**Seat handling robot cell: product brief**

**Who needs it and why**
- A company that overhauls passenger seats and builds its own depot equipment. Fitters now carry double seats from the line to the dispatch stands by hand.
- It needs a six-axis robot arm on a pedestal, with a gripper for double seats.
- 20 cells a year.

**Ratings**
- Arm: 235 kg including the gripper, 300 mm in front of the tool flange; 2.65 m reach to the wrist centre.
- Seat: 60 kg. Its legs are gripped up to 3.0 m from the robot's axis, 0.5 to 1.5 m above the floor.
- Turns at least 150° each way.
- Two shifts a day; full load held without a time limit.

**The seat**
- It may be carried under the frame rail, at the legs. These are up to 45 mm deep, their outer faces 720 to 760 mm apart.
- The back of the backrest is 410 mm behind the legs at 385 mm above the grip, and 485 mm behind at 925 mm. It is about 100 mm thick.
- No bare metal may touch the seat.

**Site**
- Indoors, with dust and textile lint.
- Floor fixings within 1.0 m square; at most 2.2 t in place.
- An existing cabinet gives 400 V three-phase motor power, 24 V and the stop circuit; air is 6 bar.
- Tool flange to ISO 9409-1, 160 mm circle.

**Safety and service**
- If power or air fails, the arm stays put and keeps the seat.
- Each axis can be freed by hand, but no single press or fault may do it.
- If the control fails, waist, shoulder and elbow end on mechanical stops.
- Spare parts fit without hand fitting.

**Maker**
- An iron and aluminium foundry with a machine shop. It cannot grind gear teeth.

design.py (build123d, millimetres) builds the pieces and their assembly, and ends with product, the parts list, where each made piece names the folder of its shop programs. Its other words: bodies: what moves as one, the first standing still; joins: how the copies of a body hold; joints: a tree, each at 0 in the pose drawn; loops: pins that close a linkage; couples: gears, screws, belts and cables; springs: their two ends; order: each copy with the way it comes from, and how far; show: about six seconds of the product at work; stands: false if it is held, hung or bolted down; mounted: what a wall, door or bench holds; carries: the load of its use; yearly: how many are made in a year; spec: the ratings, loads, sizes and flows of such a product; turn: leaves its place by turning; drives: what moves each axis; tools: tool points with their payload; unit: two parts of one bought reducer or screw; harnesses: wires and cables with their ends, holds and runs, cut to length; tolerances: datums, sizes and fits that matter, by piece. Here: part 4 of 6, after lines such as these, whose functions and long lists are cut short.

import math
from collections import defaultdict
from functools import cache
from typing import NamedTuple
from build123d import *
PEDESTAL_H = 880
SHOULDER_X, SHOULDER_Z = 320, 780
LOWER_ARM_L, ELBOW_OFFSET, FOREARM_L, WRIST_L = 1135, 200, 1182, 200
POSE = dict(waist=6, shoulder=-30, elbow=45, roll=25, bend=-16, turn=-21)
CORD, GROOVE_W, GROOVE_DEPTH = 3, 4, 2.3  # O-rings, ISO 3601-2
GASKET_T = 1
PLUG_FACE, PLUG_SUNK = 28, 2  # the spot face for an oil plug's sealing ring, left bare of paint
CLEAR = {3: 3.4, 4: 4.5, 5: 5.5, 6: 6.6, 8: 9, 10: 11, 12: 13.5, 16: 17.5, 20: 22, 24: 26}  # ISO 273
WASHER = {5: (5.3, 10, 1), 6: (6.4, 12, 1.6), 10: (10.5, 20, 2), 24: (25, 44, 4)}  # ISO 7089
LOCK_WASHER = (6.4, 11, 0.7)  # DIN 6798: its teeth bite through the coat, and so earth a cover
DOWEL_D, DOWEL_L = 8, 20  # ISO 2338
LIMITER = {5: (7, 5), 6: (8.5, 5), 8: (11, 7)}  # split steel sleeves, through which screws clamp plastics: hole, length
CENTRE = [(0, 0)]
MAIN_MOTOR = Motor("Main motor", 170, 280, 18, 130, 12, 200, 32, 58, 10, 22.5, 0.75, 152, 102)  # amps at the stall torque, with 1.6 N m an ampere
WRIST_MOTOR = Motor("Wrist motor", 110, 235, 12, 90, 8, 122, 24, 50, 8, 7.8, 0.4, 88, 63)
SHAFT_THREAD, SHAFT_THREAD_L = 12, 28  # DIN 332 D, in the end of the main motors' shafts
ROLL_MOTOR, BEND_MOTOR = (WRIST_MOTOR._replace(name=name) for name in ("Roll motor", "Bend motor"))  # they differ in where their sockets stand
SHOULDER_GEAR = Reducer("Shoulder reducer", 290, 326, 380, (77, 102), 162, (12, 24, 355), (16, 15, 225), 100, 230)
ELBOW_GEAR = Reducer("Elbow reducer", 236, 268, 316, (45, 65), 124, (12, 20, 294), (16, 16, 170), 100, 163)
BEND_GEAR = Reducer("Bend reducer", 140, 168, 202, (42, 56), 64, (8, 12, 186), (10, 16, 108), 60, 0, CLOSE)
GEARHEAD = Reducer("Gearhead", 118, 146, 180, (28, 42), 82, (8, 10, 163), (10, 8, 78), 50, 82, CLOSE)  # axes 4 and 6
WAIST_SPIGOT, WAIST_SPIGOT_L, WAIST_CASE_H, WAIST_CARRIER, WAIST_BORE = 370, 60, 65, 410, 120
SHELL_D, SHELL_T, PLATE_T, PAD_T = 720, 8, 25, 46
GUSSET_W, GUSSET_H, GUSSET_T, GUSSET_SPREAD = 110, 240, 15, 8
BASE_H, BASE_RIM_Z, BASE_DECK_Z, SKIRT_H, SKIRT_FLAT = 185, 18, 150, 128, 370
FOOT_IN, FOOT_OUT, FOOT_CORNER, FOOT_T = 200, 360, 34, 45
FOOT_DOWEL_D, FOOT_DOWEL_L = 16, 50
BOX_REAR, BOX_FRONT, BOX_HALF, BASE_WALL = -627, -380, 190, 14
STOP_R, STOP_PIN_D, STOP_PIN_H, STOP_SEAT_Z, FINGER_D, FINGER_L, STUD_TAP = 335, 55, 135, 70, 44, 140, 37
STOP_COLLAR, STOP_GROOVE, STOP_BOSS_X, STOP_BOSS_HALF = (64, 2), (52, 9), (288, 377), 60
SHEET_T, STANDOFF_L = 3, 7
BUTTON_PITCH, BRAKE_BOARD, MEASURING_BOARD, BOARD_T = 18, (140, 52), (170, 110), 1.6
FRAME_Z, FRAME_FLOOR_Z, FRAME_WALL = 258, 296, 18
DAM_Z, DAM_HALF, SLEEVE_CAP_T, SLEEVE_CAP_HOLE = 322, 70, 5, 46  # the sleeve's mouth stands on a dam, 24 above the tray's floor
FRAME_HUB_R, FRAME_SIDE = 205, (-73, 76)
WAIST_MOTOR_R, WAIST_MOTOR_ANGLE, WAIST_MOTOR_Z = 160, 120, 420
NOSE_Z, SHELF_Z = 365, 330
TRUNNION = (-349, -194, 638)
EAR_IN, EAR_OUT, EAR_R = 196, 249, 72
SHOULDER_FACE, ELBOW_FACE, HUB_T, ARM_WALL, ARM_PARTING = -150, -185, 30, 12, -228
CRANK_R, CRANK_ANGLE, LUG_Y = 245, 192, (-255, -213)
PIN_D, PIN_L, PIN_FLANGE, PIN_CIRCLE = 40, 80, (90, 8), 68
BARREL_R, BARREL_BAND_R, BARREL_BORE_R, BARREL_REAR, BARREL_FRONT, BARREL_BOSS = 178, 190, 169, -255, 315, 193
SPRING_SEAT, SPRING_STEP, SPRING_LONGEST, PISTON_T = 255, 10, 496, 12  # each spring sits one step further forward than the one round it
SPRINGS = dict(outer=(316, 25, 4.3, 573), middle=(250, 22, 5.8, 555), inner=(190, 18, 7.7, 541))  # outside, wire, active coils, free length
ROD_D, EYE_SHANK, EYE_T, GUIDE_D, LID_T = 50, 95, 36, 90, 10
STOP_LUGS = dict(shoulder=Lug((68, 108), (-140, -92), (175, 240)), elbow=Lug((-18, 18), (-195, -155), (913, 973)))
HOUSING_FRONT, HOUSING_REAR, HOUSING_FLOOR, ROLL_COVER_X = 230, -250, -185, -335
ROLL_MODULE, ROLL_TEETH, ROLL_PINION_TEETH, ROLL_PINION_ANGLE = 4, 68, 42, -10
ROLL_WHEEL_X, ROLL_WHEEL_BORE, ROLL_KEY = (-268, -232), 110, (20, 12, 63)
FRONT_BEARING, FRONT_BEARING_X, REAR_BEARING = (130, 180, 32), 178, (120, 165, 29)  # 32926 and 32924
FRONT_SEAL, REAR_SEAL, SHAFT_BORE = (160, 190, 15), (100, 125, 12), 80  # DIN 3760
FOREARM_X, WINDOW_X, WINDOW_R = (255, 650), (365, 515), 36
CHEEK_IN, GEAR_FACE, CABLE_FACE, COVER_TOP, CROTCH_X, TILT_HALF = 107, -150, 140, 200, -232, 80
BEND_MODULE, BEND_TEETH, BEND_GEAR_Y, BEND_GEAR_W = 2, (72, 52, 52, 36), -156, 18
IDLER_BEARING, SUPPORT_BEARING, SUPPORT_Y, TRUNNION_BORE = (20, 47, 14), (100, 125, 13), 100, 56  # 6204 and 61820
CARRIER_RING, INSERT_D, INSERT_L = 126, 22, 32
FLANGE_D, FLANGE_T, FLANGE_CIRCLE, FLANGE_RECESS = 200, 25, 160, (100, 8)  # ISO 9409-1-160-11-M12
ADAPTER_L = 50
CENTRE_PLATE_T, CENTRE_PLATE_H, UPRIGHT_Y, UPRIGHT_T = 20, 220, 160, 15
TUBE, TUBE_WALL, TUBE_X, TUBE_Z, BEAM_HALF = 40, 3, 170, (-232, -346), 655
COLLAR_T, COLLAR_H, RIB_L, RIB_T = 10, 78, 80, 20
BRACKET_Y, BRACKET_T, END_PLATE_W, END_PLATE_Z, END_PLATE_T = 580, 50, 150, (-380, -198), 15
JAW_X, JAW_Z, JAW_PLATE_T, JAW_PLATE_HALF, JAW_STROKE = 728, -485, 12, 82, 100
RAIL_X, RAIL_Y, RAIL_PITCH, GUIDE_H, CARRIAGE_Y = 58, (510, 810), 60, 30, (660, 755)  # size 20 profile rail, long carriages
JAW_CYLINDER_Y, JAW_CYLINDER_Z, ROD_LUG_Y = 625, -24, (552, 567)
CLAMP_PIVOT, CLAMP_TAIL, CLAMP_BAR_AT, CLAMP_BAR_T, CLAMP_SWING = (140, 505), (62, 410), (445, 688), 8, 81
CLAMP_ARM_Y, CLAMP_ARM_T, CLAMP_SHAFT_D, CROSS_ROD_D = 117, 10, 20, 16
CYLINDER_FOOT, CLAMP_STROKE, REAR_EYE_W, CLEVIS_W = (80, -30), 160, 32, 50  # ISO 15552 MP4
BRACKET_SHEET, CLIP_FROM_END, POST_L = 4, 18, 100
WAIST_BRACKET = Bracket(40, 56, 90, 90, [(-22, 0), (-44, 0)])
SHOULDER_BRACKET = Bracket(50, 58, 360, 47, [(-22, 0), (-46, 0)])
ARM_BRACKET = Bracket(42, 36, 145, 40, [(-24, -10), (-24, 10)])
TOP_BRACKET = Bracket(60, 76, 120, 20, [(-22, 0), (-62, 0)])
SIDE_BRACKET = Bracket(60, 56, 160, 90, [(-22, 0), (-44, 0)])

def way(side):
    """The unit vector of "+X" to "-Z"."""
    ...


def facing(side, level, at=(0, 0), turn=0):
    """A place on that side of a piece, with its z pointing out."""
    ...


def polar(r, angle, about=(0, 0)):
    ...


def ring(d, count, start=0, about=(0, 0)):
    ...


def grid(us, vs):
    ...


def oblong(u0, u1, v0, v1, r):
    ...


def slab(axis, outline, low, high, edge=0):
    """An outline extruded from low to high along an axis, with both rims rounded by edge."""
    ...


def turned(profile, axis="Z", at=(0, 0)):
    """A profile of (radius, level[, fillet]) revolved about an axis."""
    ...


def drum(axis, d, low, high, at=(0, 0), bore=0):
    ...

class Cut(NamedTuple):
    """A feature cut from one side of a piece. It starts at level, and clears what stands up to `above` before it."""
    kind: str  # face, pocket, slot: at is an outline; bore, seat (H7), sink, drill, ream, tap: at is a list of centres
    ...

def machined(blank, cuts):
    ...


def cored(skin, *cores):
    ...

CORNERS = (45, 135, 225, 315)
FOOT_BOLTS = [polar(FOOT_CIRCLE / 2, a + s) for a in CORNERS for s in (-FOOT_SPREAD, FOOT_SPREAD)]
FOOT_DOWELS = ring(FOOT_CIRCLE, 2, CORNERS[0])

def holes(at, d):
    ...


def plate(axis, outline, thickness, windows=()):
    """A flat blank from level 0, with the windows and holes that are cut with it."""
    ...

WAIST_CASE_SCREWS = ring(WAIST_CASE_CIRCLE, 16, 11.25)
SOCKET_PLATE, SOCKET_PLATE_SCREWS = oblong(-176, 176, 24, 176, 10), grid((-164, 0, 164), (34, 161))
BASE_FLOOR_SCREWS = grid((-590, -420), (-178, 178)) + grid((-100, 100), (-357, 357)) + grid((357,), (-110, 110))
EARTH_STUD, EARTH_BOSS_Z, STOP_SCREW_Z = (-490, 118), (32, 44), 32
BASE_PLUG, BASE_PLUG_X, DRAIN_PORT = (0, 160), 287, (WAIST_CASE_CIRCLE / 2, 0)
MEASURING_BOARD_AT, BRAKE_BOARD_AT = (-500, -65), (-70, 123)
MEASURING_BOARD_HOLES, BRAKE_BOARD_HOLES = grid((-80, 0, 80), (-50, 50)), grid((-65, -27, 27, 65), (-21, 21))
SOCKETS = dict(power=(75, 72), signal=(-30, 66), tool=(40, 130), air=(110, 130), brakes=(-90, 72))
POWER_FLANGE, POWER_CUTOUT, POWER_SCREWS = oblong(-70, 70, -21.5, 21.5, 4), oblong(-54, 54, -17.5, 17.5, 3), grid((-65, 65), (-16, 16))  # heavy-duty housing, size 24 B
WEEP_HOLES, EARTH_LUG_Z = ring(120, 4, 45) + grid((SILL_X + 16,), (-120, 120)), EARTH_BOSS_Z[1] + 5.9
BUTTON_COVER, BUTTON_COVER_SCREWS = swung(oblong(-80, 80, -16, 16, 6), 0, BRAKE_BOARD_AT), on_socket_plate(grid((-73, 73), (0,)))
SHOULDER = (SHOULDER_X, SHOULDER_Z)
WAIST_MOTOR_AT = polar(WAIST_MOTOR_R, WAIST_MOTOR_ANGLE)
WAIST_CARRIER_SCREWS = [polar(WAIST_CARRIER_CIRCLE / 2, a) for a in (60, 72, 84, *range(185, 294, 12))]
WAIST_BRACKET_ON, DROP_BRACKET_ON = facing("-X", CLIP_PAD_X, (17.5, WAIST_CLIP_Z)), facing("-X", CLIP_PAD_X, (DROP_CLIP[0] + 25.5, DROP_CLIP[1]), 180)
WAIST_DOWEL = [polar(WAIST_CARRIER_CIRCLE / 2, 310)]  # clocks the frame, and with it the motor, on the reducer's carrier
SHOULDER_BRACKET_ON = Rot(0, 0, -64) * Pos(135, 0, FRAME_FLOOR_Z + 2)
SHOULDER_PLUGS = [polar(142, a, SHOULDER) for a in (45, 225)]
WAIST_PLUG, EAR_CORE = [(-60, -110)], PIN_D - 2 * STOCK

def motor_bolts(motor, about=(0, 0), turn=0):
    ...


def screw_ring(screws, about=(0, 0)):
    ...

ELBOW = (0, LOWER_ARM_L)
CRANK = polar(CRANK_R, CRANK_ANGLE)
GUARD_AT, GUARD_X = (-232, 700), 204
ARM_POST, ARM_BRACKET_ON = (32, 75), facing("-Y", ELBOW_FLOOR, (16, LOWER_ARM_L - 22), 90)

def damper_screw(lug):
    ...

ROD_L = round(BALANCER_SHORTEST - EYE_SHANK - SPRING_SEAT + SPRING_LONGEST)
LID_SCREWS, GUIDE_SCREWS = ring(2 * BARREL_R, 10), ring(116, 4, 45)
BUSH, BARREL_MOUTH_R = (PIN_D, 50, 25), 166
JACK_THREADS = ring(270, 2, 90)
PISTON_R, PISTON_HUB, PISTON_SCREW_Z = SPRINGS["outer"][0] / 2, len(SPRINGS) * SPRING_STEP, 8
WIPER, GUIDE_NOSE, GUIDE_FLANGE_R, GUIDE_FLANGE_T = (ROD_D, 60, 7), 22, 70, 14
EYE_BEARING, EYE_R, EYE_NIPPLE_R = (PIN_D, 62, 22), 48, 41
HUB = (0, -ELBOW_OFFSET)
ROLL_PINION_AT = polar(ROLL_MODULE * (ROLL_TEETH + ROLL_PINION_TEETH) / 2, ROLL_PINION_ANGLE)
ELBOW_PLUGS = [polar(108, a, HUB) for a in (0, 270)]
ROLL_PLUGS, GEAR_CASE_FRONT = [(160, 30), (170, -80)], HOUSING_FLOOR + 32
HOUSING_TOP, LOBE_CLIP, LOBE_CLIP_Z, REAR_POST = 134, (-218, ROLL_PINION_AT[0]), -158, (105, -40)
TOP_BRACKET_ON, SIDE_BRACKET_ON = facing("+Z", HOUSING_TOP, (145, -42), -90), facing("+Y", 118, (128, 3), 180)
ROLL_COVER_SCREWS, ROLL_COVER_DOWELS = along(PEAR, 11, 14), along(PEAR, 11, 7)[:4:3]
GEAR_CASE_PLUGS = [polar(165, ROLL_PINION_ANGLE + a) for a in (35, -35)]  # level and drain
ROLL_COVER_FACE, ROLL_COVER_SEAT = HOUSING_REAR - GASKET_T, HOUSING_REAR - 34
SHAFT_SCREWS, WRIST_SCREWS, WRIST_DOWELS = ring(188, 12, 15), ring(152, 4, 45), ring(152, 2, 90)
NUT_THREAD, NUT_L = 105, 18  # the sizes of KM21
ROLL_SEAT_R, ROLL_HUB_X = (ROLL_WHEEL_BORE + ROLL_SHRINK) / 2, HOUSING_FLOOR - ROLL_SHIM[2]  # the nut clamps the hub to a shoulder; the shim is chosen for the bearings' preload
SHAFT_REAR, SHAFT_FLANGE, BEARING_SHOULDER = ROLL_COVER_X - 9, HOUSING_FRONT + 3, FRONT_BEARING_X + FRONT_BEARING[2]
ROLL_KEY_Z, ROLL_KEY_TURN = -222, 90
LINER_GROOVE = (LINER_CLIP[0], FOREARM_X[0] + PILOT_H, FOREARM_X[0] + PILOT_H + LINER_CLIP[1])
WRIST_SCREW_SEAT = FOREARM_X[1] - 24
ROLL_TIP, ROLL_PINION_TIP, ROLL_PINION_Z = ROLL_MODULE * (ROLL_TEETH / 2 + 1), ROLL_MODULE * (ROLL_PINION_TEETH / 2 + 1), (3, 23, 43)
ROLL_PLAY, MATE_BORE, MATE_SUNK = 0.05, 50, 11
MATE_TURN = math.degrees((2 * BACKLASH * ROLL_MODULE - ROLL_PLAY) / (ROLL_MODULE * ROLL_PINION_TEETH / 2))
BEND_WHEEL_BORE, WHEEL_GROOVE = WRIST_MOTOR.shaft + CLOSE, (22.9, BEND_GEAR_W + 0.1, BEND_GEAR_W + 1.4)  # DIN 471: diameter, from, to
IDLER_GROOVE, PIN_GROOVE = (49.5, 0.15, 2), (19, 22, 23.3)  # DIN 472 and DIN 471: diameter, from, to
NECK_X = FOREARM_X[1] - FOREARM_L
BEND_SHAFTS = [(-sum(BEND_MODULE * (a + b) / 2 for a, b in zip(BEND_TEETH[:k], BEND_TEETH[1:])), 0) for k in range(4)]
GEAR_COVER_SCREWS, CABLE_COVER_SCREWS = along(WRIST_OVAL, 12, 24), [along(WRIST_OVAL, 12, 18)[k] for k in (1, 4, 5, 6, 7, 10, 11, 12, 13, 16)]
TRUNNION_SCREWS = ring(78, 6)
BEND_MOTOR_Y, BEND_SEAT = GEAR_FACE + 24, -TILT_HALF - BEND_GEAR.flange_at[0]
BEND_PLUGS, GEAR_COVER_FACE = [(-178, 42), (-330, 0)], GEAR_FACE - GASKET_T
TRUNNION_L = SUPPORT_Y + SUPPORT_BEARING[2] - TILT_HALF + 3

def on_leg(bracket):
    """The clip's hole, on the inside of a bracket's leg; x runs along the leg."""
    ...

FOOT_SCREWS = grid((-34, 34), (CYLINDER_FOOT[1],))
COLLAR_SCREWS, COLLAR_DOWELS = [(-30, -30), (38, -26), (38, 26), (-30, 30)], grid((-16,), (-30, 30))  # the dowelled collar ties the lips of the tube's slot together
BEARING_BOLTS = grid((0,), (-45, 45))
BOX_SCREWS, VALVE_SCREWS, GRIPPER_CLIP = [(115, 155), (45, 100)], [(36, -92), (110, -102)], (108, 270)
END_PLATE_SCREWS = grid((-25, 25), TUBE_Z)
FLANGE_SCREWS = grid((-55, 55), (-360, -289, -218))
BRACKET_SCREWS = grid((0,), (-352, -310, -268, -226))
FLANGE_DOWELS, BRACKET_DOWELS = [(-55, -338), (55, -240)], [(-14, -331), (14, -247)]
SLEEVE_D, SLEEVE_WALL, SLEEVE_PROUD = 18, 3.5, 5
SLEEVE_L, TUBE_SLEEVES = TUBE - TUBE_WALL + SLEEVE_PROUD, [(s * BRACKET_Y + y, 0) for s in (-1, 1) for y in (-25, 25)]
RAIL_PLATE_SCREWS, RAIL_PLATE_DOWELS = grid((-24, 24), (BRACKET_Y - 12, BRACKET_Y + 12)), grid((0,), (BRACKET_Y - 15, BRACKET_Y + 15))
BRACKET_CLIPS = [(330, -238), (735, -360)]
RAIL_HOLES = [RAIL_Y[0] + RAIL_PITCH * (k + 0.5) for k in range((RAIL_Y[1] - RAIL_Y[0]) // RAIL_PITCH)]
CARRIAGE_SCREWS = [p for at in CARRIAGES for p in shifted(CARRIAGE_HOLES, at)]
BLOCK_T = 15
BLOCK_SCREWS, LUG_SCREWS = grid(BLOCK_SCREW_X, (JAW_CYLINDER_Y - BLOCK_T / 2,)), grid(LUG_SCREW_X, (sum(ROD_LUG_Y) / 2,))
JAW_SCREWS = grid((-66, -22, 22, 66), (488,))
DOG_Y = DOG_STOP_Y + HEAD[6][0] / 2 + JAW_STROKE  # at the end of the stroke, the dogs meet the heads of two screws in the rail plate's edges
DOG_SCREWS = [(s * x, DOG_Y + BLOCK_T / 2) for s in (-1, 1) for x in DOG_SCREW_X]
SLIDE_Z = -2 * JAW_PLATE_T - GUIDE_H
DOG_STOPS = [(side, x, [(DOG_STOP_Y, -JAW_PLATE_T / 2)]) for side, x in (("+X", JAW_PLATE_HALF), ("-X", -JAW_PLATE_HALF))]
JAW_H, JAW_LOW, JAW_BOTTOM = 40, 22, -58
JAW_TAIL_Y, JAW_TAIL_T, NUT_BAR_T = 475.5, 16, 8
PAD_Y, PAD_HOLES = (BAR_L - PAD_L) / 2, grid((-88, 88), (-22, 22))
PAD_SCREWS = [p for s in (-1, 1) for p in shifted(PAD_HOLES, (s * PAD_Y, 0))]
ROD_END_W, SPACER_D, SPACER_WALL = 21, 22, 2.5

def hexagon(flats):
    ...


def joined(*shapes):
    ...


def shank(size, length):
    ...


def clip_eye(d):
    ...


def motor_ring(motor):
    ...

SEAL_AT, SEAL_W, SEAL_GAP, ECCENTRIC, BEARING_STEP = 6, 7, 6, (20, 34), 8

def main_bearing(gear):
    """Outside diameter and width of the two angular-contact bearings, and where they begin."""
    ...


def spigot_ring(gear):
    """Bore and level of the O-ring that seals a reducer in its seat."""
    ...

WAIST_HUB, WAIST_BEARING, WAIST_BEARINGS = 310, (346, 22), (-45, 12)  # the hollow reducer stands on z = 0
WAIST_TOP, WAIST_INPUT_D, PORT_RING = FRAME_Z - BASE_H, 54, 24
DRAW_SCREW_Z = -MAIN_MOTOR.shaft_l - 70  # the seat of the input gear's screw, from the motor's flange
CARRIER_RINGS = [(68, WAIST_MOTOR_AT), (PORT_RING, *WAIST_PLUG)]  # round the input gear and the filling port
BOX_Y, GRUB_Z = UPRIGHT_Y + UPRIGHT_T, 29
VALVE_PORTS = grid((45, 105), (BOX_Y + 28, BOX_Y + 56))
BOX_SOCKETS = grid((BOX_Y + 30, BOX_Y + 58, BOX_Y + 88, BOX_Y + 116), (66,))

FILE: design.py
def make_rod_end():
    return cored(joined(drum("Y", 42, -7.5, 7.5), drum("Y", 24, -ROD_END_W / 2, ROD_END_W / 2), drum("Z", 22, -64, -17), slab("Z", hexagon(24), -64, -54)),
                 drum("Y", CROSS_ROD_D + 0.06, -20, 20), drum("Z", 16, -64, -34))


def make_clevis_foot():
    x, z = CYLINDER_FOOT
    cheek = [(CENTRE_PLATE_T + 5, z - 20, 0), (x, z, 14), (CENTRE_PLATE_T + 5, z + 20, 0)]
    return cored(joined(slab("X", oblong(-44, 44, z - 22, z + 22, 5), CENTRE_PLATE_T, CENTRE_PLATE_T + 10), [slab("Y", cheek, *sorted((s * REAR_EYE_W / 2, s * CLEVIS_W / 2))) for s in (1, -1)]),
                 drum("Y", 12.1, -CLEVIS_W, CLEVIS_W, CYLINDER_FOOT), [drum("X", CLEAR[8], 0, 40, at) for at in FOOT_SCREWS])


def make_clevis_pin():
    groove = -CLEVIS_W - 0.2
    return turned([(0, groove - 4), (5.5, groove - 4), (6, groove - 3), (6, groove - 1.1), (5.75, groove - 1.1), (5.75, groove), (6, groove), (6, 0), (9, 0), (9, 3), (0, 3)])


def make_bearing_housing():
    with BuildPart() as part:
        add(plate("Z", [(0, -45, 12), (0, 0, 30), (0, 45, 12), (0, 0, 30)], 11, holes(BEARING_BOLTS, 12)))
        add(turned([(0, 0), (29, 0), (28, 25, 2), (0, 25)]))
        add(Rot(0, 0, 45) * drum("X", 8, 25, 44, (0, 17)))
        add(drum("Z", 29.06, 0, 40), mode=Mode.SUBTRACT)
    return part.part


def make_bearing_insert():
    return cored(drum("Z", 29, 2, UPRIGHT_Y - CLAMP_ARM_Y - CLAMP_ARM_T, bore=CLAMP_SHAFT_D), drum("X", 6, 0, 16, (0, GRUB_Z)))


def make_grub_screw(size, length):
    return cored(turned([*shank(size, length), (0, 0)]), slab("Z", hexagon(size / 2), -0.39 * length, 0))


def make_junction_box():
    shell = joined(slab("Y", oblong(22, 130, 0, 178, 8), BOX_Y, BOX_Y + 125), slab("Y", oblong(21, 131, -1, 179, 9), BOX_Y + 125, BOX_Y + 145, 3),
                   [drum("X", 16, 125, 140, at) for at in BOX_SOCKETS], drum("Z", 20, 170, 190, (50, BOX_Y + 40)))
    return machined(shell, [Cut("bore", "-Y", BOX_Y, BOX_SCREWS, 6, 12), Cut("bore", "+Y", BOX_Y + 145, grid((33, 119), (11, 167)), 9, 6)])


def make_valve_terminal():
    block = joined(slab("Y", oblong(22, 130, -112, -60, 3), BOX_Y, BOX_Y + 84), [slab("Y", oblong(24, 128, -62, -14, 4), BOX_Y + y, BOX_Y + y + 19, 1) for y in (11, 32, 53)],
                   [drum("Z", 14, -128, -110, at) for at in VALVE_PORTS], [drum("X", 14, 128, 144, (BOX_Y + y, -76)) for y in (28, 56)], drum("Y", 16, BOX_Y + 80, BOX_Y + 100, (50, -86)))
    return machined(block, [Cut("bore", "-Y", BOX_Y, VALVE_SCREWS, 6, 12)])


BASE = Pos(0, 0, PEDESTAL_H) * Rot(0, 0, -90)
FRAME = BASE * Rot(0, 0, POSE["waist"])
ARM = FRAME * Pos(SHOULDER_X, 0, SHOULDER_Z) * Rot(0, POSE["shoulder"], 0)
HOUSING = ARM * Pos(0, 0, LOWER_ARM_L) * Rot(0, POSE["elbow"], 0) * Pos(0, 0, ELBOW_OFFSET)
FOREARM = HOUSING * Rot(POSE["roll"], 0, 0)
WRIST = FOREARM * Pos(FOREARM_L, 0, 0)
TILT = WRIST * Rot(0, POSE["bend"], 0)
FLANGE = TILT * Pos(WRIST_L, 0, 0) * Rot(POSE["turn"], 0, 0)
GRIPPER = FLANGE * Pos(ADAPTER_L, 0, 0)
JAW_UNITS = {hand: GRIPPER * Pos(JAW_X, 0, JAW_Z) * Rot(0, 0, turn) for hand, turn in (("left", 0), ("right", 180))}
FLIP = Rot(180, 0, 0)
OUTSIDE_LEG = Pos(0, 0, -BRACKET_SHEET) * FLIP * Rot(0, 0, -90)


def aimed(start, end):
    """Turns z, in a link's side view, to point from start to end."""
    return Rot(0, math.degrees(math.atan2(end[0] - start[0], end[1] - start[1])), 0)


CRANK_NOW = polar(CRANK_R, CRANK_ANGLE - POSE["shoulder"], SHOULDER)
BALANCER = FRAME * Pos(*TRUNNION) * aimed(TRUNNION[::2], CRANK_NOW)
EYE_Z = math.dist(TRUNNION[::2], CRANK_NOW)
PISTON_Z = EYE_Z - EYE_SHANK - ROD_L
SPRING_FITTED = SPRING_SEAT - PISTON_Z
CYLINDER = GRIPPER * Pos(CYLINDER_FOOT[0], 0, CYLINDER_FOOT[1]) * aimed(CYLINDER_FOOT, CLAMP_TAIL)

# ================================================================ assembly: every copy gets its place, its body and its step
PLACES, BODIES, JOINS, SCREWS, O_RINGS, MOTORS, CLIPS = defaultdict(list), defaultdict(list), [], {}, {}, {}, {}


def point(frame, *at):
    return [round(v, 3) for v in (frame * Pos(*(at or (0, 0, 0)))).position]


def heading(frame, toward):
    return [round(v, 6) for v in (frame * Pos(way(toward) if isinstance(toward, str) else toward)).position - frame.position]


def copies(piece, body, *places):
    names = [f"{piece}-{len(PLACES[piece]) + k + 1}" for k in range(len(places))]
    PLACES[piece] += places
    BODIES[body] += names
    return names


def last(piece):
    return f"{piece}-{len(PLACES[piece])}"


def step(names, frame=None, side="+Z", travel=150):
    """side is the way that the copies come from, or a list of moves from their place outward."""
    if frame is None:
        return {"put": names}
    if isinstance(side, list):
        return {"put": names, "path": [heading(frame, move) for move in side]}
    return {"put": names, "from": heading(frame, side), "travel": travel}


def put(piece, body, places, side="+Z", travel=150, join=None):
    """One step. side is the piece's own, or None for the first of a group; join is (how, the copies that it is joined to)."""
    places = places if isinstance(places, list) else [places]
    names = copies(piece, body, *places)
    JOINS.extend([name, other, join[0]] for name in names for other in (join[1:] if join else ()))
    return step(names, places[0] if side else None, side, travel)


def group(name, steps, frame, side, travel=0):
    return [{"group": name, "steps": steps}, step(["@" + name], frame, side, travel)]


def screwed(size, length, body, frame, side, level, at, aside=None):
    """aside: where there is no straight way in, the move that brings the screw in line."""
    SCREWS[f"Screw M{size}x{length}"] = f"ISO4762 M{size}x{length}"
    names = copies(f"Screw M{size}x{length}", body, *(frame * facing(side, level, p) for p in at))
    return step(names, frame, [way(side) * (length + 2), aside] if aside else side, length + 2)


def sleeved(size, length, body, frame, side, level, at, aside=None):
    """Screws that hold a plastic piece; their limiters stand on the metal at this level."""
    limiters = copies(f"Limiter M{size}", body, *(frame * facing(side, level, p) for p in at))
    return [step(limiters, frame, [way(side) * 20, aside] if aside else side, 20), screwed(size, length, body, frame * Pos(way(side) * LIMITER[size][1]), side, level, at, aside)]


def washered(size, length, body, frame, side, level, at):
    return [put(f"Washer M{size}", body, [frame * facing(side, level, p) for p in at], travel=10),
            screwed(size, length, body, frame * Pos(way(side) * WASHER[size][2]), side, level, at)]


def earthed(length, frame, side, level, at):
    """A cover's screws, on toothed washers."""
    return [put("Lock washer", "base", [frame * facing(side, level, p) for p in at], travel=10), screwed(6, length, "base", frame * Pos(way(side) * LOCK_WASHER[2]), side, level, at)]


def dowelled(into, frame, side, level, at):
    """Dowels that stand half in a copy, across the joint face at this level."""
    return put("Dowel 8x20", "gripper", [frame * facing(side, level, p) * Pos(0, 0, -DOWEL_L / 2) for p in at], travel=30, join=("press", into))


def o_ring(bore, body, place, side="+Z", travel=20, join=None):
    O_RINGS[f"O-ring {bore}"] = f"ORING {bore}x{CORD}"
    return put(f"O-ring {bore}", body, place, side, travel, join)


def face_sealed(bore, body, place):
    """An O-ring laid on a joint face; its groove is in the unit that comes down on it."""
    return o_ring(bore, body, place * Pos(0, 0, GROOVE_DEPTH / 2))


def plugged(body, frame, side, level, at):
    return put("Oil plug", body, [frame * facing(side, level, p) for p in at], travel=20)


def bearing(name, inner_body, outer_body, place, side, travel=60):
    return step(copies(name + " inner ring", inner_body, place) + copies(name + " outer ring", outer_body, place), place, side, travel)


def clipped(name, d, body, place, nut_below=0, way_out=None, screw=12):
    """A P-clip with its screw; the cable runs along the place's y. way_out: the clip's moves out through a window."""
    steps = [put(f"Clip {d}", body, place, travel=8), screwed(6, 16 if nut_below else screw, body, place, "+Z", 3, CENTRE)]
    if way_out:
        steps = [step(steps[0]["put"], place, way_out), step(steps[1]["put"], place, "+Z", 130)]
    CLIPS[name] = {"by": last(f"Clip {d}"), "at": point(place, *clip_eye(d)), "along": heading(place, "+Y")}
    return steps + ([put("Nut M6", body, place * Pos(0, 0, -nut_below) * FLIP, travel=12)] if nut_below else [])


def bracketed(name, bracket, d, body, place, turn=Rot(0, 0, 90), away=(0, 0, 200), piece=None):
    steps = [put(piece or name.capitalize() + " bracket", body, place, None), *clipped(name, d, body, place * on_leg(bracket) * turn, BRACKET_SHEET)]
    return [*group(name + " bracket", steps, place, [(0, 0, 20), away]), screwed(6, 16, body, place, "+Z", BRACKET_SHEET, bracket.screws)]


def posted(name, d, body, place):
    return [put("Clip post", body, place, travel=15), *clipped(name, d, body, place * Pos(0, 0, POST_L))]


def motor_steps(axis, motor, body, place, key_turn=0, on_shaft=()):
    """The keyed shaft slides into its reducer's input. on_shaft: the steps that fit a gear to it before the motor goes in."""
    fixed = [name for part in ("case", "stator", "brake", "resolver") for name in copies(f"{motor.name} {part}", body, place)]
    rotor = copies(f"{motor.name} rotor", axis + " rotor", place * Rot(0, 0, key_turn))
    MOTORS[axis] = dict(motor=motor, body=body, place=place, case=fixed[0], stator=fixed[1], rotor=rotor[0])
    fitted = group(axis + " motor", [step(fixed + rotor), *on_shaft], place, "+Z", 280) if on_shaft else [step(fixed + rotor, place, "+Z", 280)]
    return [face_sealed(motor_ring(motor), body, place), *fitted,
            screwed(motor.bolt, 35 if motor is MAIN_MOTOR else 25, body, place, "+Z", motor.flange, motor_bolts(motor))]


def reducer_steps(gear, bodies, case_place, carrier_place, side, travel=180, input_turn=0):
    fixed, output, driver = bodies
    names = (copies(gear.name + " case", fixed, case_place) + copies(gear.name + " seal", fixed, case_place * Pos(0, 0, SEAL_AT + SEAL_W) * FLIP)
             + copies(gear.name + " bearing", fixed, *(case_place * Pos(0, 0, z) for z in main_bearing(gear)[2]))
             + copies(gear.name + " carrier", output, carrier_place) + copies(gear.name + " discs", output, carrier_place)
             + copies(gear.name + " input", driver, case_place * Rot(0, 0, input_turn)))
    bore, level = spigot_ring(gear)
    steps = [step(names), o_ring(bore, fixed, case_place * Pos(0, 0, level), "-Z" if gear is BEND_GEAR else "+Z", gear.length, ("press", names[0]))]  # stretched into its groove
    return group(gear.name.lower(), steps, case_place, side, travel) if side else steps


def case_screws(gear, length, body, place):
    side, level = ("+Z", gear.flange_at[1]) if gear is BEND_GEAR else ("-Z", gear.flange_at[0])
    return screwed(gear.case_screws[0], length, body, place, side, level, screw_ring(gear.case_screws))


def pedestal_steps():
    foot, top = PLATE_T - PEDESTAL_H, -PAD_T - PLATE_T
    steps = [put("Floor plate", "base", BASE * Pos(0, 0, -PEDESTAL_H), None),
             put("Pedestal shell", "base", BASE * Pos(0, 0, foot), join=("weld", "Floor plate-1")),
             put("Top plate", "base", BASE * Pos(0, 0, top), join=("weld", "Pedestal shell-1"))]
    for level, turn, sheet in ((foot, Rot(), "Floor plate-1"), (top, FLIP, "Top plate-1")):  # MAG fillet welds
        steps += [put("Pedestal gusset", "base", BASE * Rot(0, 0, a + s) * Pos(SHELL_D / 2, 0, level) * turn * Pos(0, -GUSSET_T / 2), "+X", 60, ("weld", "Pedestal shell-1", sheet))
                  for a in CORNERS for s in (-GUSSET_SPREAD, GUSSET_SPREAD)]
    return steps + [put("Pedestal pad", "base", [BASE * Rot(0, 0, a - 45) * Pos(0, 0, -PAD_T) for a in CORNERS], join=("weld", "Top plate-1"))]


SOCKET_BACK = BOX_REAR - GASKET_T
SOCKET_FACE, FLOOR_Z = SOCKET_BACK - SHEET_T, BASE_RIM_Z - SHEET_T
SOCKET_PIECES = dict(power="Power socket", signal="Signal socket", tool="Signal socket", brakes="Signal socket", air="Air bulkhead")


def board_steps(board, place, holes_at, sheet):
    """place is the board's own, with its standoffs below it."""
    return [put("Standoff", "base", [place * Pos(*at, -SHEET_T - STANDOFF_L) for at in holes_at], travel=15, join=("press", sheet)),
            put(board, "base", place * Pos(0, 0, BOARD_T) * FLIP, "-Z", 20) if board == "Brake board" else put(board, "base", place, travel=20),
            screwed(3, 6, "base", place, "+Z", BOARD_T, holes_at)]


def base_steps():
    on_base, on_frame = BASE * Pos(0, 0, BASE_H), FRAME * Pos(0, 0, BASE_H)
    foot_dowels = [put("Dowel 16x50", "base", BASE * Pos(*at, -FOOT_DOWEL_L / 2), travel=40, join=("press", f"Pedestal pad-{k}")) for k, at in zip((1, 3), FOOT_DOWELS)]
    reducer = [step(copies("Waist reducer carrier", "frame", on_frame) + copies("Waist reducer case", "base", on_base)  # on the press, it stands on its carrier's hub
                    + copies("Waist reducer bearing", "base", *(on_base * Pos(0, 0, z) for z in WAIST_BEARINGS)) + copies("Waist reducer seal", "base", on_base * Pos(0, 0, WAIST_CASE_H - 14))
                    + copies("Waist reducer lower seal", "base", on_base * Pos(0, 0, WAIST_BEARINGS[0] - 2) * FLIP)),
               put("Dowel 16x50", "frame", FRAME * Pos(*WAIST_DOWEL[0], FRAME_Z - FOOT_DOWEL_L / 2), travel=40, join=("press", "Waist reducer carrier-1"))]
    steps = [put("Base", "base", BASE, None), face_sealed(PORT_RING, "base", on_base * Pos(*DRAIN_PORT)), *group("waist reducer", reducer, BASE, "+Z", 150),
             screwed(16, 55, "base", BASE, "-Z", BASE_DECK_Z + 2, WAIST_CASE_SCREWS),
             plugged("base", BASE, "+X", BASE_PLUG_X, [BASE_PLUG]),
             put("Stop pin", "base", BASE * Pos(STOP_R, 0, STOP_SEAT_Z) * Rot(0, 0, 35), travel=80),
             put("Pin screw", "base", BASE * facing("+X", STOP_R + STOP_GROOVE[0] / 2 + 15.99, (0, STOP_SCREW_Z)), travel=20),
             put("Earth stud", "base", BASE * facing("-Z", EARTH_BOSS_Z[0], EARTH_STUD), travel=30), put("Lock washer", "base", BASE * Pos(*EARTH_STUD, EARTH_BOSS_Z[1]), travel=20),
             *(put("Nut M6", "base", BASE * Pos(*EARTH_STUD, z), travel=20) for z in (EARTH_LUG_Z - 5.2, EARTH_LUG_Z)),
             *group("floor", [put("Base floor", "base", BASE * Pos(0, 0, FLOOR_Z), None),
                              *board_steps("Measuring board", BASE * Pos(*MEASURING_BOARD_AT, BASE_RIM_Z + STANDOFF_L), MEASURING_BOARD_HOLES, "Base floor-1")], BASE, "-Z", 90),
             *earthed(12, BASE, "-Z", FLOOR_Z, BASE_FLOOR_SCREWS)]  # the floor is bedded in sealant
    sockets = [put("Socket plate", "base", BASE * Pos(SOCKET_FACE, 0, 0), None),
               *board_steps("Brake board", BASE * facing("+X", SOCKET_BACK + STANDOFF_L, BRAKE_BOARD_AT, 180), BRAKE_BOARD_HOLES, "Socket plate-1"),
               put("Button gasket", "base", BASE * Pos(SOCKET_FACE - GASKET_T, 0, 0), "-X", 20), put("Button cover", "base", BASE * Pos(SOCKET_FACE - GASKET_T - SHEET_T, 0, 0), "-X", 20),
               screwed(4, 8, "base", BASE, "-X", SOCKET_FACE - GASKET_T - SHEET_T, BUTTON_COVER_SCREWS)]
    for key, piece in SOCKET_PIECES.items():
        place = BASE * facing("-X", SOCKET_FACE, SOCKETS[key])
        sockets += [put(piece, "base", place, travel=25),
                    screwed(4, 8, "base", place, "+Z", 5, POWER_SCREWS) if key == "power" else put(piece + " nut", "base", BASE * facing("+X", SOCKET_BACK, SOCKETS[key]), travel=25)]
    return [*foot_dowels, *group("base", steps, BASE, "+Z", 100),
            put("Foot washer", "base", [BASE * Pos(*at, FOOT_T - 2) for at in FOOT_BOLTS]),
            put("Foot bolt", "base", [BASE * Pos(*at, FOOT_T + 2) for at in FOOT_BOLTS]),
            put("Socket gasket", "base", BASE * Pos(SOCKET_BACK, 0, 0), "-X", 20),
            *group("sockets", sockets, BASE, "-X", 60), *earthed(16, BASE, "-X", SOCKET_FACE, SOCKET_PLATE_SCREWS)]


WAIST_MOTOR_ON = FRAME * facing("+Z", WAIST_MOTOR_Z, WAIST_MOTOR_AT, WAIST_MOTOR_ANGLE + 90)


def pinned(body, place):
    return [put("Pivot pin", body, place, travel=PIN_L + 2), screwed(8, 20, body, place, "+Z", PIN_FLANGE[1], ring(PIN_CIRCLE, 4, 45))]


def damper_steps():
    steps = []
    for axis, lug in STOP_LUGS.items():
        for side, x in zip(("-X", "+X"), lug.x):
            seat = ARM * facing(side, x, *damper_screw(lug))
            steps += [put(axis.capitalize() + " damper", "lower arm", seat, "+X", 60), put("Limiter M6", "lower arm", seat, travel=20),
                      *washered(6, 16, "lower arm", seat, "+Z", LIMITER[6][1], CENTRE)]
    return steps


def shoulder_steps():
    gearbox = FRAME * facing("+Y", SHOULDER_FACE, SHOULDER, 180)
    return [*(o_ring(bore, "frame", FRAME * Pos(*at, FRAME_Z - GROOVE_DEPTH / 2)) for bore, at in CARRIER_RINGS),
            *group("frame", [put("Frame", "frame", FRAME, None),
                             put("Stop finger", "frame", FRAME * Pos(STOP_R, 0, NOSE_Z) * FLIP, travel=35)], FRAME, "+Z", 250),
            screwed(16, 60, "frame", FRAME, "+Z", FRAME_FLOOR_Z, WAIST_CARRIER_SCREWS),
            put("Cable sleeve", "frame", FRAME * Pos(0, 0, DAM_Z - 2), travel=220),
            plugged("frame", FRAME, "+Z", FRAME_FLOOR_Z, WAIST_PLUG),
            *motor_steps("waist", MAIN_MOTOR, "frame", WAIST_MOTOR_ON, on_shaft=[
                put("Waist reducer input", "waist rotor", WAIST_MOTOR_ON, "-Z", 70), screwed(SHAFT_THREAD, 90, "waist rotor", WAIST_MOTOR_ON, "-Z", DRAW_SCREW_Z, CENTRE)]),
            *reducer_steps(SHOULDER_GEAR, ("frame", "lower arm", "shoulder rotor"), gearbox, ARM * facing("+Y", SHOULDER_FACE), "-Z"),
            case_screws(SHOULDER_GEAR, 45, "frame", gearbox),
            plugged("frame", FRAME, "+Y", FRAME_SIDE[1] - PLUG_SUNK, SHOULDER_PLUGS),
            *group("lower arm", [put("Lower arm", "lower arm", ARM, None), *damper_steps(),
                                 put("Arm guard", "lower arm", ARM * facing("+X", GUARD_X, GUARD_AT)), *sleeved(8, 20, "lower arm", ARM, "+X", GUARD_X, [GUARD_AT])], ARM, "-Y", 12),
            screwed(16, 55, "lower arm", ARM, "-Y", SHOULDER_FACE - HUB_T, screw_ring(SHOULDER_GEAR.carrier_screws)),
            *motor_steps("shoulder", MAIN_MOTOR, "frame", gearbox * Pos(0, 0, SHOULDER_GEAR.motor_at)),
            *posted("hub", 30, "lower arm", ARM * facing("-Y", SHOULDER_FACE - HUB_T - 2, ARM_POST, 180)),
            *bracketed("shoulder", SHOULDER_BRACKET, 30, "frame", FRAME * SHOULDER_BRACKET_ON, away=(300, 0, 250)),
            *bracketed("drop", WAIST_BRACKET, 30, "frame", FRAME * DROP_BRACKET_ON, OUTSIDE_LEG * Rot(0, 0, -90), (0, 400, 0), "Waist bracket"),
            *bracketed("waist", WAIST_BRACKET, 38, "frame", FRAME * WAIST_BRACKET_ON, Rot(), (0, -400, 0))]

def balancer_steps():
    piston, eye = BALANCER * Pos(0, 0, PISTON_Z), BALANCER * Pos(0, 0, EYE_Z)
    steps = [put("Balancer barrel", "barrel", BALANCER, None),
             *(put("Trunnion bush", "barrel", BALANCER * facing(side, s * (BARREL_BOSS - BUSH[2])), travel=30, join=("press", "Balancer barrel-1")) for side, s in (("+Y", 1), ("-Y", -1))),
             put("Rod guide", "barrel", BALANCER * Pos(0, 0, BARREL_FRONT)), screwed(10, 30, "barrel", BALANCER, "+Z", BARREL_FRONT + GUIDE_FLANGE_T, GUIDE_SCREWS),
             put("Grease nipple", "barrel", BALANCER * facing("-X", -GUIDE_FLANGE_R, (0, BARREL_FRONT + GUIDE_FLANGE_T / 2)), travel=15),
             *(put(which.capitalize() + " spring", "barrel", piston * Pos(0, 0, k * SPRING_STEP), "-Z", 550) for k, which in enumerate(SPRINGS)),
             *group("piston", [put("Balancer rod", "balancer rod", piston, None), put("Balancer piston", "balancer rod", piston, "-Z"),
                               screwed(20, 50, "balancer rod", piston, "-Z", PISTON_SCREW_Z, CENTRE)], BALANCER, "-Z", 700),
             put("Balancer lid", "barrel", BALANCER * Pos(0, 0, BARREL_REAR - LID_T), "-Z"), screwed(10, 25, "barrel", BALANCER, "-Z", BARREL_REAR - LID_T, LID_SCREWS),  # under a press
             put("Rod wiper", "barrel", BALANCER * Pos(0, 0, BARREL_FRONT + GUIDE_NOSE) * FLIP, "-Z", 120, ("press", "Rod guide-1")),
             *group("eye", [put("Rod eye", "balancer rod", eye * Pos(0, -EYE_T / 2, 0), None), bearing("Eye bearing", "lower arm", "balancer rod", eye * facing("+Y", 0), "+Z"),
                            put("Grease nipple", "balancer rod", eye * Pos(0, 0, EYE_NIPPLE_R), travel=20)], BALANCER, "+Z", 50)]
    JOINS.append(["Eye bearing outer ring-1", "Rod eye-1", "press"])
    tip = LUG_Y[0] + PIN_L
    return [*group("balancer", steps, FRAME, (-0.6, 0, 0.8), 600),
            *pinned("frame", FRAME * facing("-Y", TRUNNION[1] - EAR_OUT, TRUNNION[::2])), *pinned("frame", FRAME * facing("+Y", TRUNNION[1] + EAR_OUT, TRUNNION[::2])),
            *pinned("lower arm", ARM * facing("-Y", LUG_Y[0], CRANK)),
            step(copies("Pin washer", "lower arm", ARM * facing("+Y", tip, CRANK)), ARM, [(0, 55, 0), (0, 0, 600)]),
            screwed(16, 25, "lower arm", ARM, "+Y", tip + 3, [CRANK], (0, 30, 600)),
            put("Jack plug", "barrel", [BALANCER * facing("-Z", BARREL_REAR - LID_T, at) for at in JACK_THREADS], travel=15)]


def elbow_steps():
    gearbox, tube = HOUSING * facing("+Y", ELBOW_FACE, HUB), FOREARM * facing("+X", 0, turn=ROLL_KEY_TURN)
    gearhead = HOUSING * facing("+X", HOUSING_FLOOR - GEARHEAD.flange_at[1], ROLL_PINION_AT)
    wheel_turn = POSE["roll"] + ROLL_KEY_TURN - ROLL_PINION_ANGLE
    pinion = gearhead * Rot(0, 0, ROLL_PINION_ANGLE + 180 + (180 - wheel_turn * ROLL_TEETH) / ROLL_PINION_TEETH)
    roll_drive = [*reducer_steps(GEARHEAD, ("arm housing", "roll pinion", "roll rotor"), gearhead, pinion, None),
                  *motor_steps("roll", ROLL_MOTOR, "arm housing", gearhead * Pos(0, 0, GEARHEAD.motor_at))]
    shaft = [put("Tube shaft", "forearm", tube, None), put("Shaft liner", "forearm", tube, "-Z", 630),
             put("Liner circlip", "forearm", tube * Pos(0, 0, LINER_GROOVE[1] + 0.05), travel=20, join=("snap", "Shaft liner-1")), put("Forearm", "forearm", FOREARM, "+X"),
             screwed(10, 25, "forearm", FOREARM, "-X", SHAFT_FLANGE + 11, SHAFT_SCREWS)]
    steps = [put("Arm housing", "arm housing", HOUSING, None), bearing("Front bearing", "forearm", "arm housing", HOUSING * facing("+X", FRONT_BEARING_X), "+Z"),
             put("Front seal", "arm housing", HOUSING * facing("+X", HOUSING_FRONT - FRONT_SEAL[2] - 1), travel=30, join=("press", "Arm housing-1")),
             *group("forearm", shaft, HOUSING, "+X", 600),  # a tube through the rear seat backs the bearing's inner ring
             bearing("Rear bearing", "forearm", "arm housing", HOUSING * facing("-X", HOUSING_FLOOR + REAR_BEARING[2]), "+Z", 200),
             *group("roll drive", roll_drive, HOUSING, "-X", 400), case_screws(GEARHEAD, 30, "arm housing", gearhead),
             put("Roll shim", "forearm", tube * Pos(0, 0, ROLL_HUB_X), "-Z", 170), put("Roll key", "forearm", tube, [(14, 0, 0), (0, 0, -200)]),
             put("Roll wheel", "forearm", tube, "-Z", 170, ("press", "Tube shaft-1")), put("Lock nut", "forearm", tube * Pos(0, 0, ROLL_WHEEL_X[0] - NUT_L), "-Z", 90),
             put("Locking screw", "forearm", tube * facing("+X", NUT_THREAD / 2 + 15.99, (0, ROLL_WHEEL_X[0] - NUT_L / 2)), travel=25),
             *(put(piece, "roll pinion", pinion * FLIP * Rot(0, 0, s * MATE_TURN / 2)) for piece, s in (("Roll pinion", -1), ("Pinion mate", 1))),
             screwed(10, 50, "roll pinion", pinion * FLIP, "+Z", ROLL_PINION_Z[2] - MATE_SUNK, screw_ring(GEARHEAD.carrier_screws)),
             put("Dowel 8x20", "arm housing", [HOUSING * facing("-X", HOUSING_REAR + 11, at) for at in ROLL_COVER_DOWELS], travel=20, join=("press", "Arm housing-1")),
             put("Roll gasket", "arm housing", HOUSING * Pos(ROLL_COVER_FACE, 0, 0), "-X"),
             put("Roll cover", "arm housing", HOUSING, "-X"), screwed(8, 50, "arm housing", HOUSING, "-X", ROLL_COVER_SEAT, ROLL_COVER_SCREWS),
             put("Rear seal", "arm housing", HOUSING * facing("-X", ROLL_COVER_X - 5 + REAR_SEAL[2]), travel=30, join=("press", "Roll cover-1")),
             plugged("arm housing", HOUSING, "-X", ROLL_COVER_X + 2, ROLL_PLUGS), plugged("arm housing", HOUSING, "+X", GEAR_CASE_FRONT - PLUG_SUNK, GEAR_CASE_PLUGS),
             plugged("arm housing", HOUSING, "+Y", -40, ELBOW_PLUGS),
             *reducer_steps(ELBOW_GEAR, ("arm housing", "lower arm", "elbow rotor"), gearbox, ARM * facing("+Y", ELBOW_FACE, ELBOW), "-Z"),
             case_screws(ELBOW_GEAR, 40, "arm housing", gearbox),
             *motor_steps("elbow", MAIN_MOTOR, "arm housing", gearbox * Pos(0, 0, ELBOW_GEAR.motor_at))]
    JOINS.extend([["Front bearing inner ring-1", "Tube shaft-1", "press"], *([f"{end} bearing outer ring-1", "Arm housing-1", "press"] for end in ("Front", "Rear"))])
    return [*group("upper arm", steps, ARM, "+Y", 100), screwed(16, 55, "lower arm", ARM, "-Y", ELBOW_FACE - HUB_T, screw_ring(ELBOW_GEAR.carrier_screws, ELBOW)),
            *bracketed("arm", ARM_BRACKET, 30, "lower arm", ARM * ARM_BRACKET_ON),
            *bracketed("top", TOP_BRACKET, 30, "arm housing", HOUSING * TOP_BRACKET_ON),
            *bracketed("side", SIDE_BRACKET, 30, "arm housing", HOUSING * SIDE_BRACKET_ON, Rot()),
            *clipped("lobe", 21, "arm housing", HOUSING * facing("-Z", LOBE_CLIP_Z, LOBE_CLIP, -90)),
            *posted("rear", 21, "arm housing", HOUSING * facing("-X", ROLL_COVER_X, REAR_POST, -70))]


TRUNNION_ON = TILT * facing("+Y", TILT_HALF - 3)


def wrist_steps():
    gearhead, gearbox = TILT * facing("-X", WRIST_L - FLANGE_T), WRIST * facing("-Y", -TILT_HALF)
    turn_drive = [*reducer_steps(GEARHEAD, ("tilt housing", "gripper", "turn rotor"), gearhead, FLANGE * facing("-X", -FLANGE_T), None),
                  *motor_steps("turn", WRIST_MOTOR, "tilt housing", gearhead * Pos(0, 0, GEARHEAD.motor_at))]
    tilt = [put("Tilt housing", "tilt housing", TILT, None), *group("turn drive", turn_drive, TILT, "+X", 300), case_screws(GEARHEAD, 30, "tilt housing", gearhead),
            put("Tool flange", "gripper", FLANGE * facing("+X", 0)), screwed(10, 25, "gripper", FLANGE, "+X", -FLANGE_RECESS[1] - 7, screw_ring(GEARHEAD.carrier_screws))]
    pinion_turn = 180 / BEND_TEETH[3]
    steps = [put("Wrist fork", "forearm", WRIST, None), *group("tilt", tilt, WRIST, "+X", 300), face_sealed(CARRIER_RING, "tilt housing", TILT * facing("-Y", -TILT_HALF)),
             *reducer_steps(BEND_GEAR, ("forearm", "tilt housing", "bend wheel"), gearbox, TILT * facing("-Y", -TILT_HALF), "+Z"),
             case_screws(BEND_GEAR, 30, "forearm", gearbox),
             screwed(10, 80, "tilt housing", TILT, "-Y", -TILT_HALF - BEND_GEAR.length, screw_ring(BEND_GEAR.carrier_screws)),
             *group("trunnion", [put("Wrist trunnion", "tilt housing", TRUNNION_ON, None),
                                 bearing("Support bearing", "tilt housing", "forearm", WRIST * facing("+Y", SUPPORT_Y), "-Z")], WRIST, "+Y", 80),
             screwed(8, 45, "tilt housing", TRUNNION_ON, "+Z", TRUNNION_L - 5, TRUNNION_SCREWS),
             *motor_steps("bend", BEND_MOTOR, "forearm", WRIST * facing("+Y", BEND_MOTOR_Y, BEND_SHAFTS[3], 180), 180 - pinion_turn),
             put("Bend wheel", "bend wheel", WRIST * facing("-Y", BEND_GEAR_Y)), put("Wheel circlip", "bend wheel", WRIST * facing("-Y", BEND_GEAR_Y - WHEEL_GROOVE[1]), travel=20),
             put("Bend pinion", "bend rotor", WRIST * facing("-Y", BEND_GEAR_Y, BEND_SHAFTS[3], pinion_turn), join=("press", MOTORS["bend"]["rotor"])),
             put("Idler pin", "forearm", [WRIST * facing("-Y", GEAR_FACE, at) for at in BEND_SHAFTS[1:3]], join=("press", "Wrist fork-1")),
             put("Thread insert", "forearm", [WRIST * facing("-X", NECK_X + INSERT_L + 0.5, at) for at in WRIST_SCREWS], travel=40)]
    JOINS.append(["Support bearing inner ring-1", "Wrist trunnion-1", "press"])
    for k in (1, 2):
        place = WRIST * facing("-Y", BEND_GEAR_Y, BEND_SHAFTS[k], k % 2 * 180 / BEND_TEETH[k])
        steps += group(f"idler {k}", [put("Bend idler", f"bend idler {k}", place, None), bearing("Idler bearing", "forearm", f"bend idler {k}", place * Pos(0, 0, 2), "-Z"),
                                      put("Bore circlip", f"bend idler {k}", place * Pos(0, 0, IDLER_GROOVE[2]) * FLIP, travel=20)], place, "+Z", 40)
        steps.append(put("Shaft circlip", "forearm", WRIST * facing("-Y", GEAR_FACE - PIN_GROOVE[1], BEND_SHAFTS[k]), travel=20))
        JOINS.append([f"Idler bearing outer ring-{k}", f"Bend idler-{k}", "press"])
    steps += [put("Gear gasket", "forearm", WRIST * Pos(0, GEAR_COVER_FACE, 0), "-Y"), put("Gear cover", "forearm", WRIST, "-Y"),
              screwed(8, 30, "forearm", WRIST, "-Y", GEAR_FACE - 14, GEAR_COVER_SCREWS), plugged("forearm", WRIST, "-Y", 5 - COVER_TOP, BEND_PLUGS)]
    return [put("Dowel 12x30", "forearm", [FOREARM * facing("+X", FOREARM_X[1] - 15, at) for at in WRIST_DOWELS], join=("press", "Forearm-1")),
            *group("wrist", steps, WRIST, "+X", 60),
            *(screwed(16, 55, "forearm", FOREARM, "-X", WRIST_SCREW_SEAT, [at], (0, *at)) for at in WRIST_SCREWS)]


def beam_steps():
    """The welded beam: MAG fillet welds, made in a jig."""
    steps = []
    for k, z in enumerate(TUBE_Z, 1):
        tube = GRIPPER * Pos(TUBE_X, 0, z)
        welded = [put("Beam tube", "gripper", tube, None)]
        for collar in (tube * turn * Pos(0, BOX_Y, 0) for turn in (Rot(), FLIP)):
            welded.append(put("Tube collar", "gripper", collar, "+Y", 500, ("weld", last("Beam tube"))))
            welded += [put("Collar rib", "gripper", collar * Rot(0, a, 0) * Pos(-RIB_T / 2, COLLAR_T, TUBE / 2), "+Z", 30, ("weld", last("Beam tube"), last("Tube collar"))) for a in (0, 180)]
        welded.append(put("Tube sleeve", "gripper", [tube * facing("-X", TUBE / 2 - TUBE_WALL, at) for at in TUBE_SLEEVES], travel=50, join=("weld", last("Beam tube"))))
        steps += [*group(f"tube {k}", welded, GRIPPER, [(-110, 0, 0), (0, 0, -300)]),
                  *(dowelled(f"Tube collar-{2 * k - n}", tube, side, y, COLLAR_DOWELS) for n, side, y in ((1, "-Y", BOX_Y), (0, "+Y", -BOX_Y))),
                  *(screwed(8, 25, "gripper", tube, side, y, COLLAR_SCREWS) for side, y in (("-Y", UPRIGHT_Y), ("+Y", -UPRIGHT_Y)))]
    return steps


def jaw_steps(hand, side):
    unit, body, end = JAW_UNITS[hand], hand + " jaw", GRIPPER * Pos(TUBE_X + TUBE / 2, side * BRACKET_Y, 0)
    under = unit * Pos(0, 0, -JAW_PLATE_T)
    cylinder = [put("Cylinder block", "gripper", unit * Pos(0, JAW_CYLINDER_Y - BLOCK_T, 0), None),
                step(copies("Jaw cylinder", "gripper", unit) + copies("Jaw piston", body, unit), unit, "+Y", 80)]
    steps = [put("Jaw bracket", "gripper", GRIPPER * Pos(0, side * BRACKET_Y - BRACKET_T / 2, 0), None),
             dowelled(last("Jaw bracket"), end, "-X", 2 * END_PLATE_T, BRACKET_DOWELS), dowelled(last("Jaw bracket"), unit, "-Z", 0, RAIL_PLATE_DOWELS),
             put("Bracket flange", "gripper", end * Pos(END_PLATE_T, 0, 0), "-X"), screwed(8, 30, "gripper", end, "-X", END_PLATE_T + 8.5, BRACKET_SCREWS),
             *group(hand + " rail plate", [put("Rail plate", "gripper", under, None), *group(hand + " cylinder", cylinder, unit, "-Z", 60),
                                           screwed(6, 25, "gripper", unit, "+Z", 0, BLOCK_SCREWS)], unit, "-Z", 60),
             screwed(8, 25, "gripper", unit, "-Z", 8 - JAW_PLATE_T, RAIL_PLATE_SCREWS), put("Rod lug", body, unit * Pos(0, ROD_LUG_Y[0], 0), "-Y", 100),
             put("Jaw rod nut", body, unit * facing("-Y", ROD_LUG_Y[0], (0, JAW_CYLINDER_Z)), travel=20)]
    for rail in (under * Pos(x, 0, 0) * Rot(0, 180, 0) for x in (-RAIL_X, RAIL_X)):
        steps += [put("Rail", "gripper", rail), screwed(5, 20, "gripper", rail, "+Z", 9, grid((0,), RAIL_HOLES)),
                  *(put("Carriage", body, rail * Pos(0, y, 0), "+Y", 220) for y in CARRIAGE_Y)]
    tail = unit * Pos(0, 0, SLIDE_Z + JAW_PLATE_T)
    slide = [put("Slide plate", body, unit * Pos(0, 0, SLIDE_Z), None), put(hand.capitalize() + " jaw", body, unit * Pos(0, 0, JAW_BOTTOM), travel=40),
             put("Jaw limiter", body, [tail * Pos(*at) for at in JAW_SCREWS], travel=30), put("Nut bar", body, tail * Pos(0, 0, JAW_TAIL_T), travel=30),
             screwed(6, 35, body, unit, "-Z", SLIDE_Z, JAW_SCREWS),
             put("Slide dog", body, [tail * Pos(0, DOG_Y + BLOCK_T / 2) * Rot(0, 0, a) * Pos(0, -BLOCK_T / 2) for a in (0, 180)], travel=30), *washered(5, 20, body, unit, "-Z", SLIDE_Z, DOG_SCREWS)]
    steps += [*group(hand + " slide", slide, unit, "-Z", 80), *washered(5, 18, body, unit, "-Z", SLIDE_Z, CARRIAGE_SCREWS), screwed(6, 25, body, unit, "-Z", SLIDE_Z, LUG_SCREWS),
              *(screwed(6, 12, "gripper", unit, *stop) for stop in DOG_STOPS)]
    for k, at in enumerate(BRACKET_CLIPS):
        steps += clipped(f"{hand} {k}", 12, "gripper", GRIPPER * facing("+Y" if side > 0 else "-Y", side * (BRACKET_Y + BRACKET_T / 2), at, side * (90 + 20 * k)))
    caps = [put("Tube cap", "gripper", GRIPPER * facing("+Y" if side > 0 else "-Y", side * BEAM_HALF, (TUBE_X, z)), travel=20, join=("press", f"Beam tube-{k}")) for k, z in enumerate(TUBE_Z, 1)]
    return [*caps, put("End plate", "gripper", end, "+X"), *washered(10, 60, "gripper", end, "-X", -TUBE - SLEEVE_PROUD, END_PLATE_SCREWS),
            dowelled(last("End plate"), end, "+X", END_PLATE_T, FLANGE_DOWELS), *group(hand + " jaw unit", steps, GRIPPER, "+X", 100), *washered(10, 30, "gripper", end, "+X", 2 * END_PLATE_T, FLANGE_SCREWS)]


def padded(body, face):
    """Two pads on a bar; face lies on the bar's front."""
    return [put("Pad", body, [face * Pos(0, y, 0) for y in (-PAD_Y, PAD_Y)], "+X", 30), *sleeved(6, 12, body, face, "+X", 0, PAD_SCREWS)]
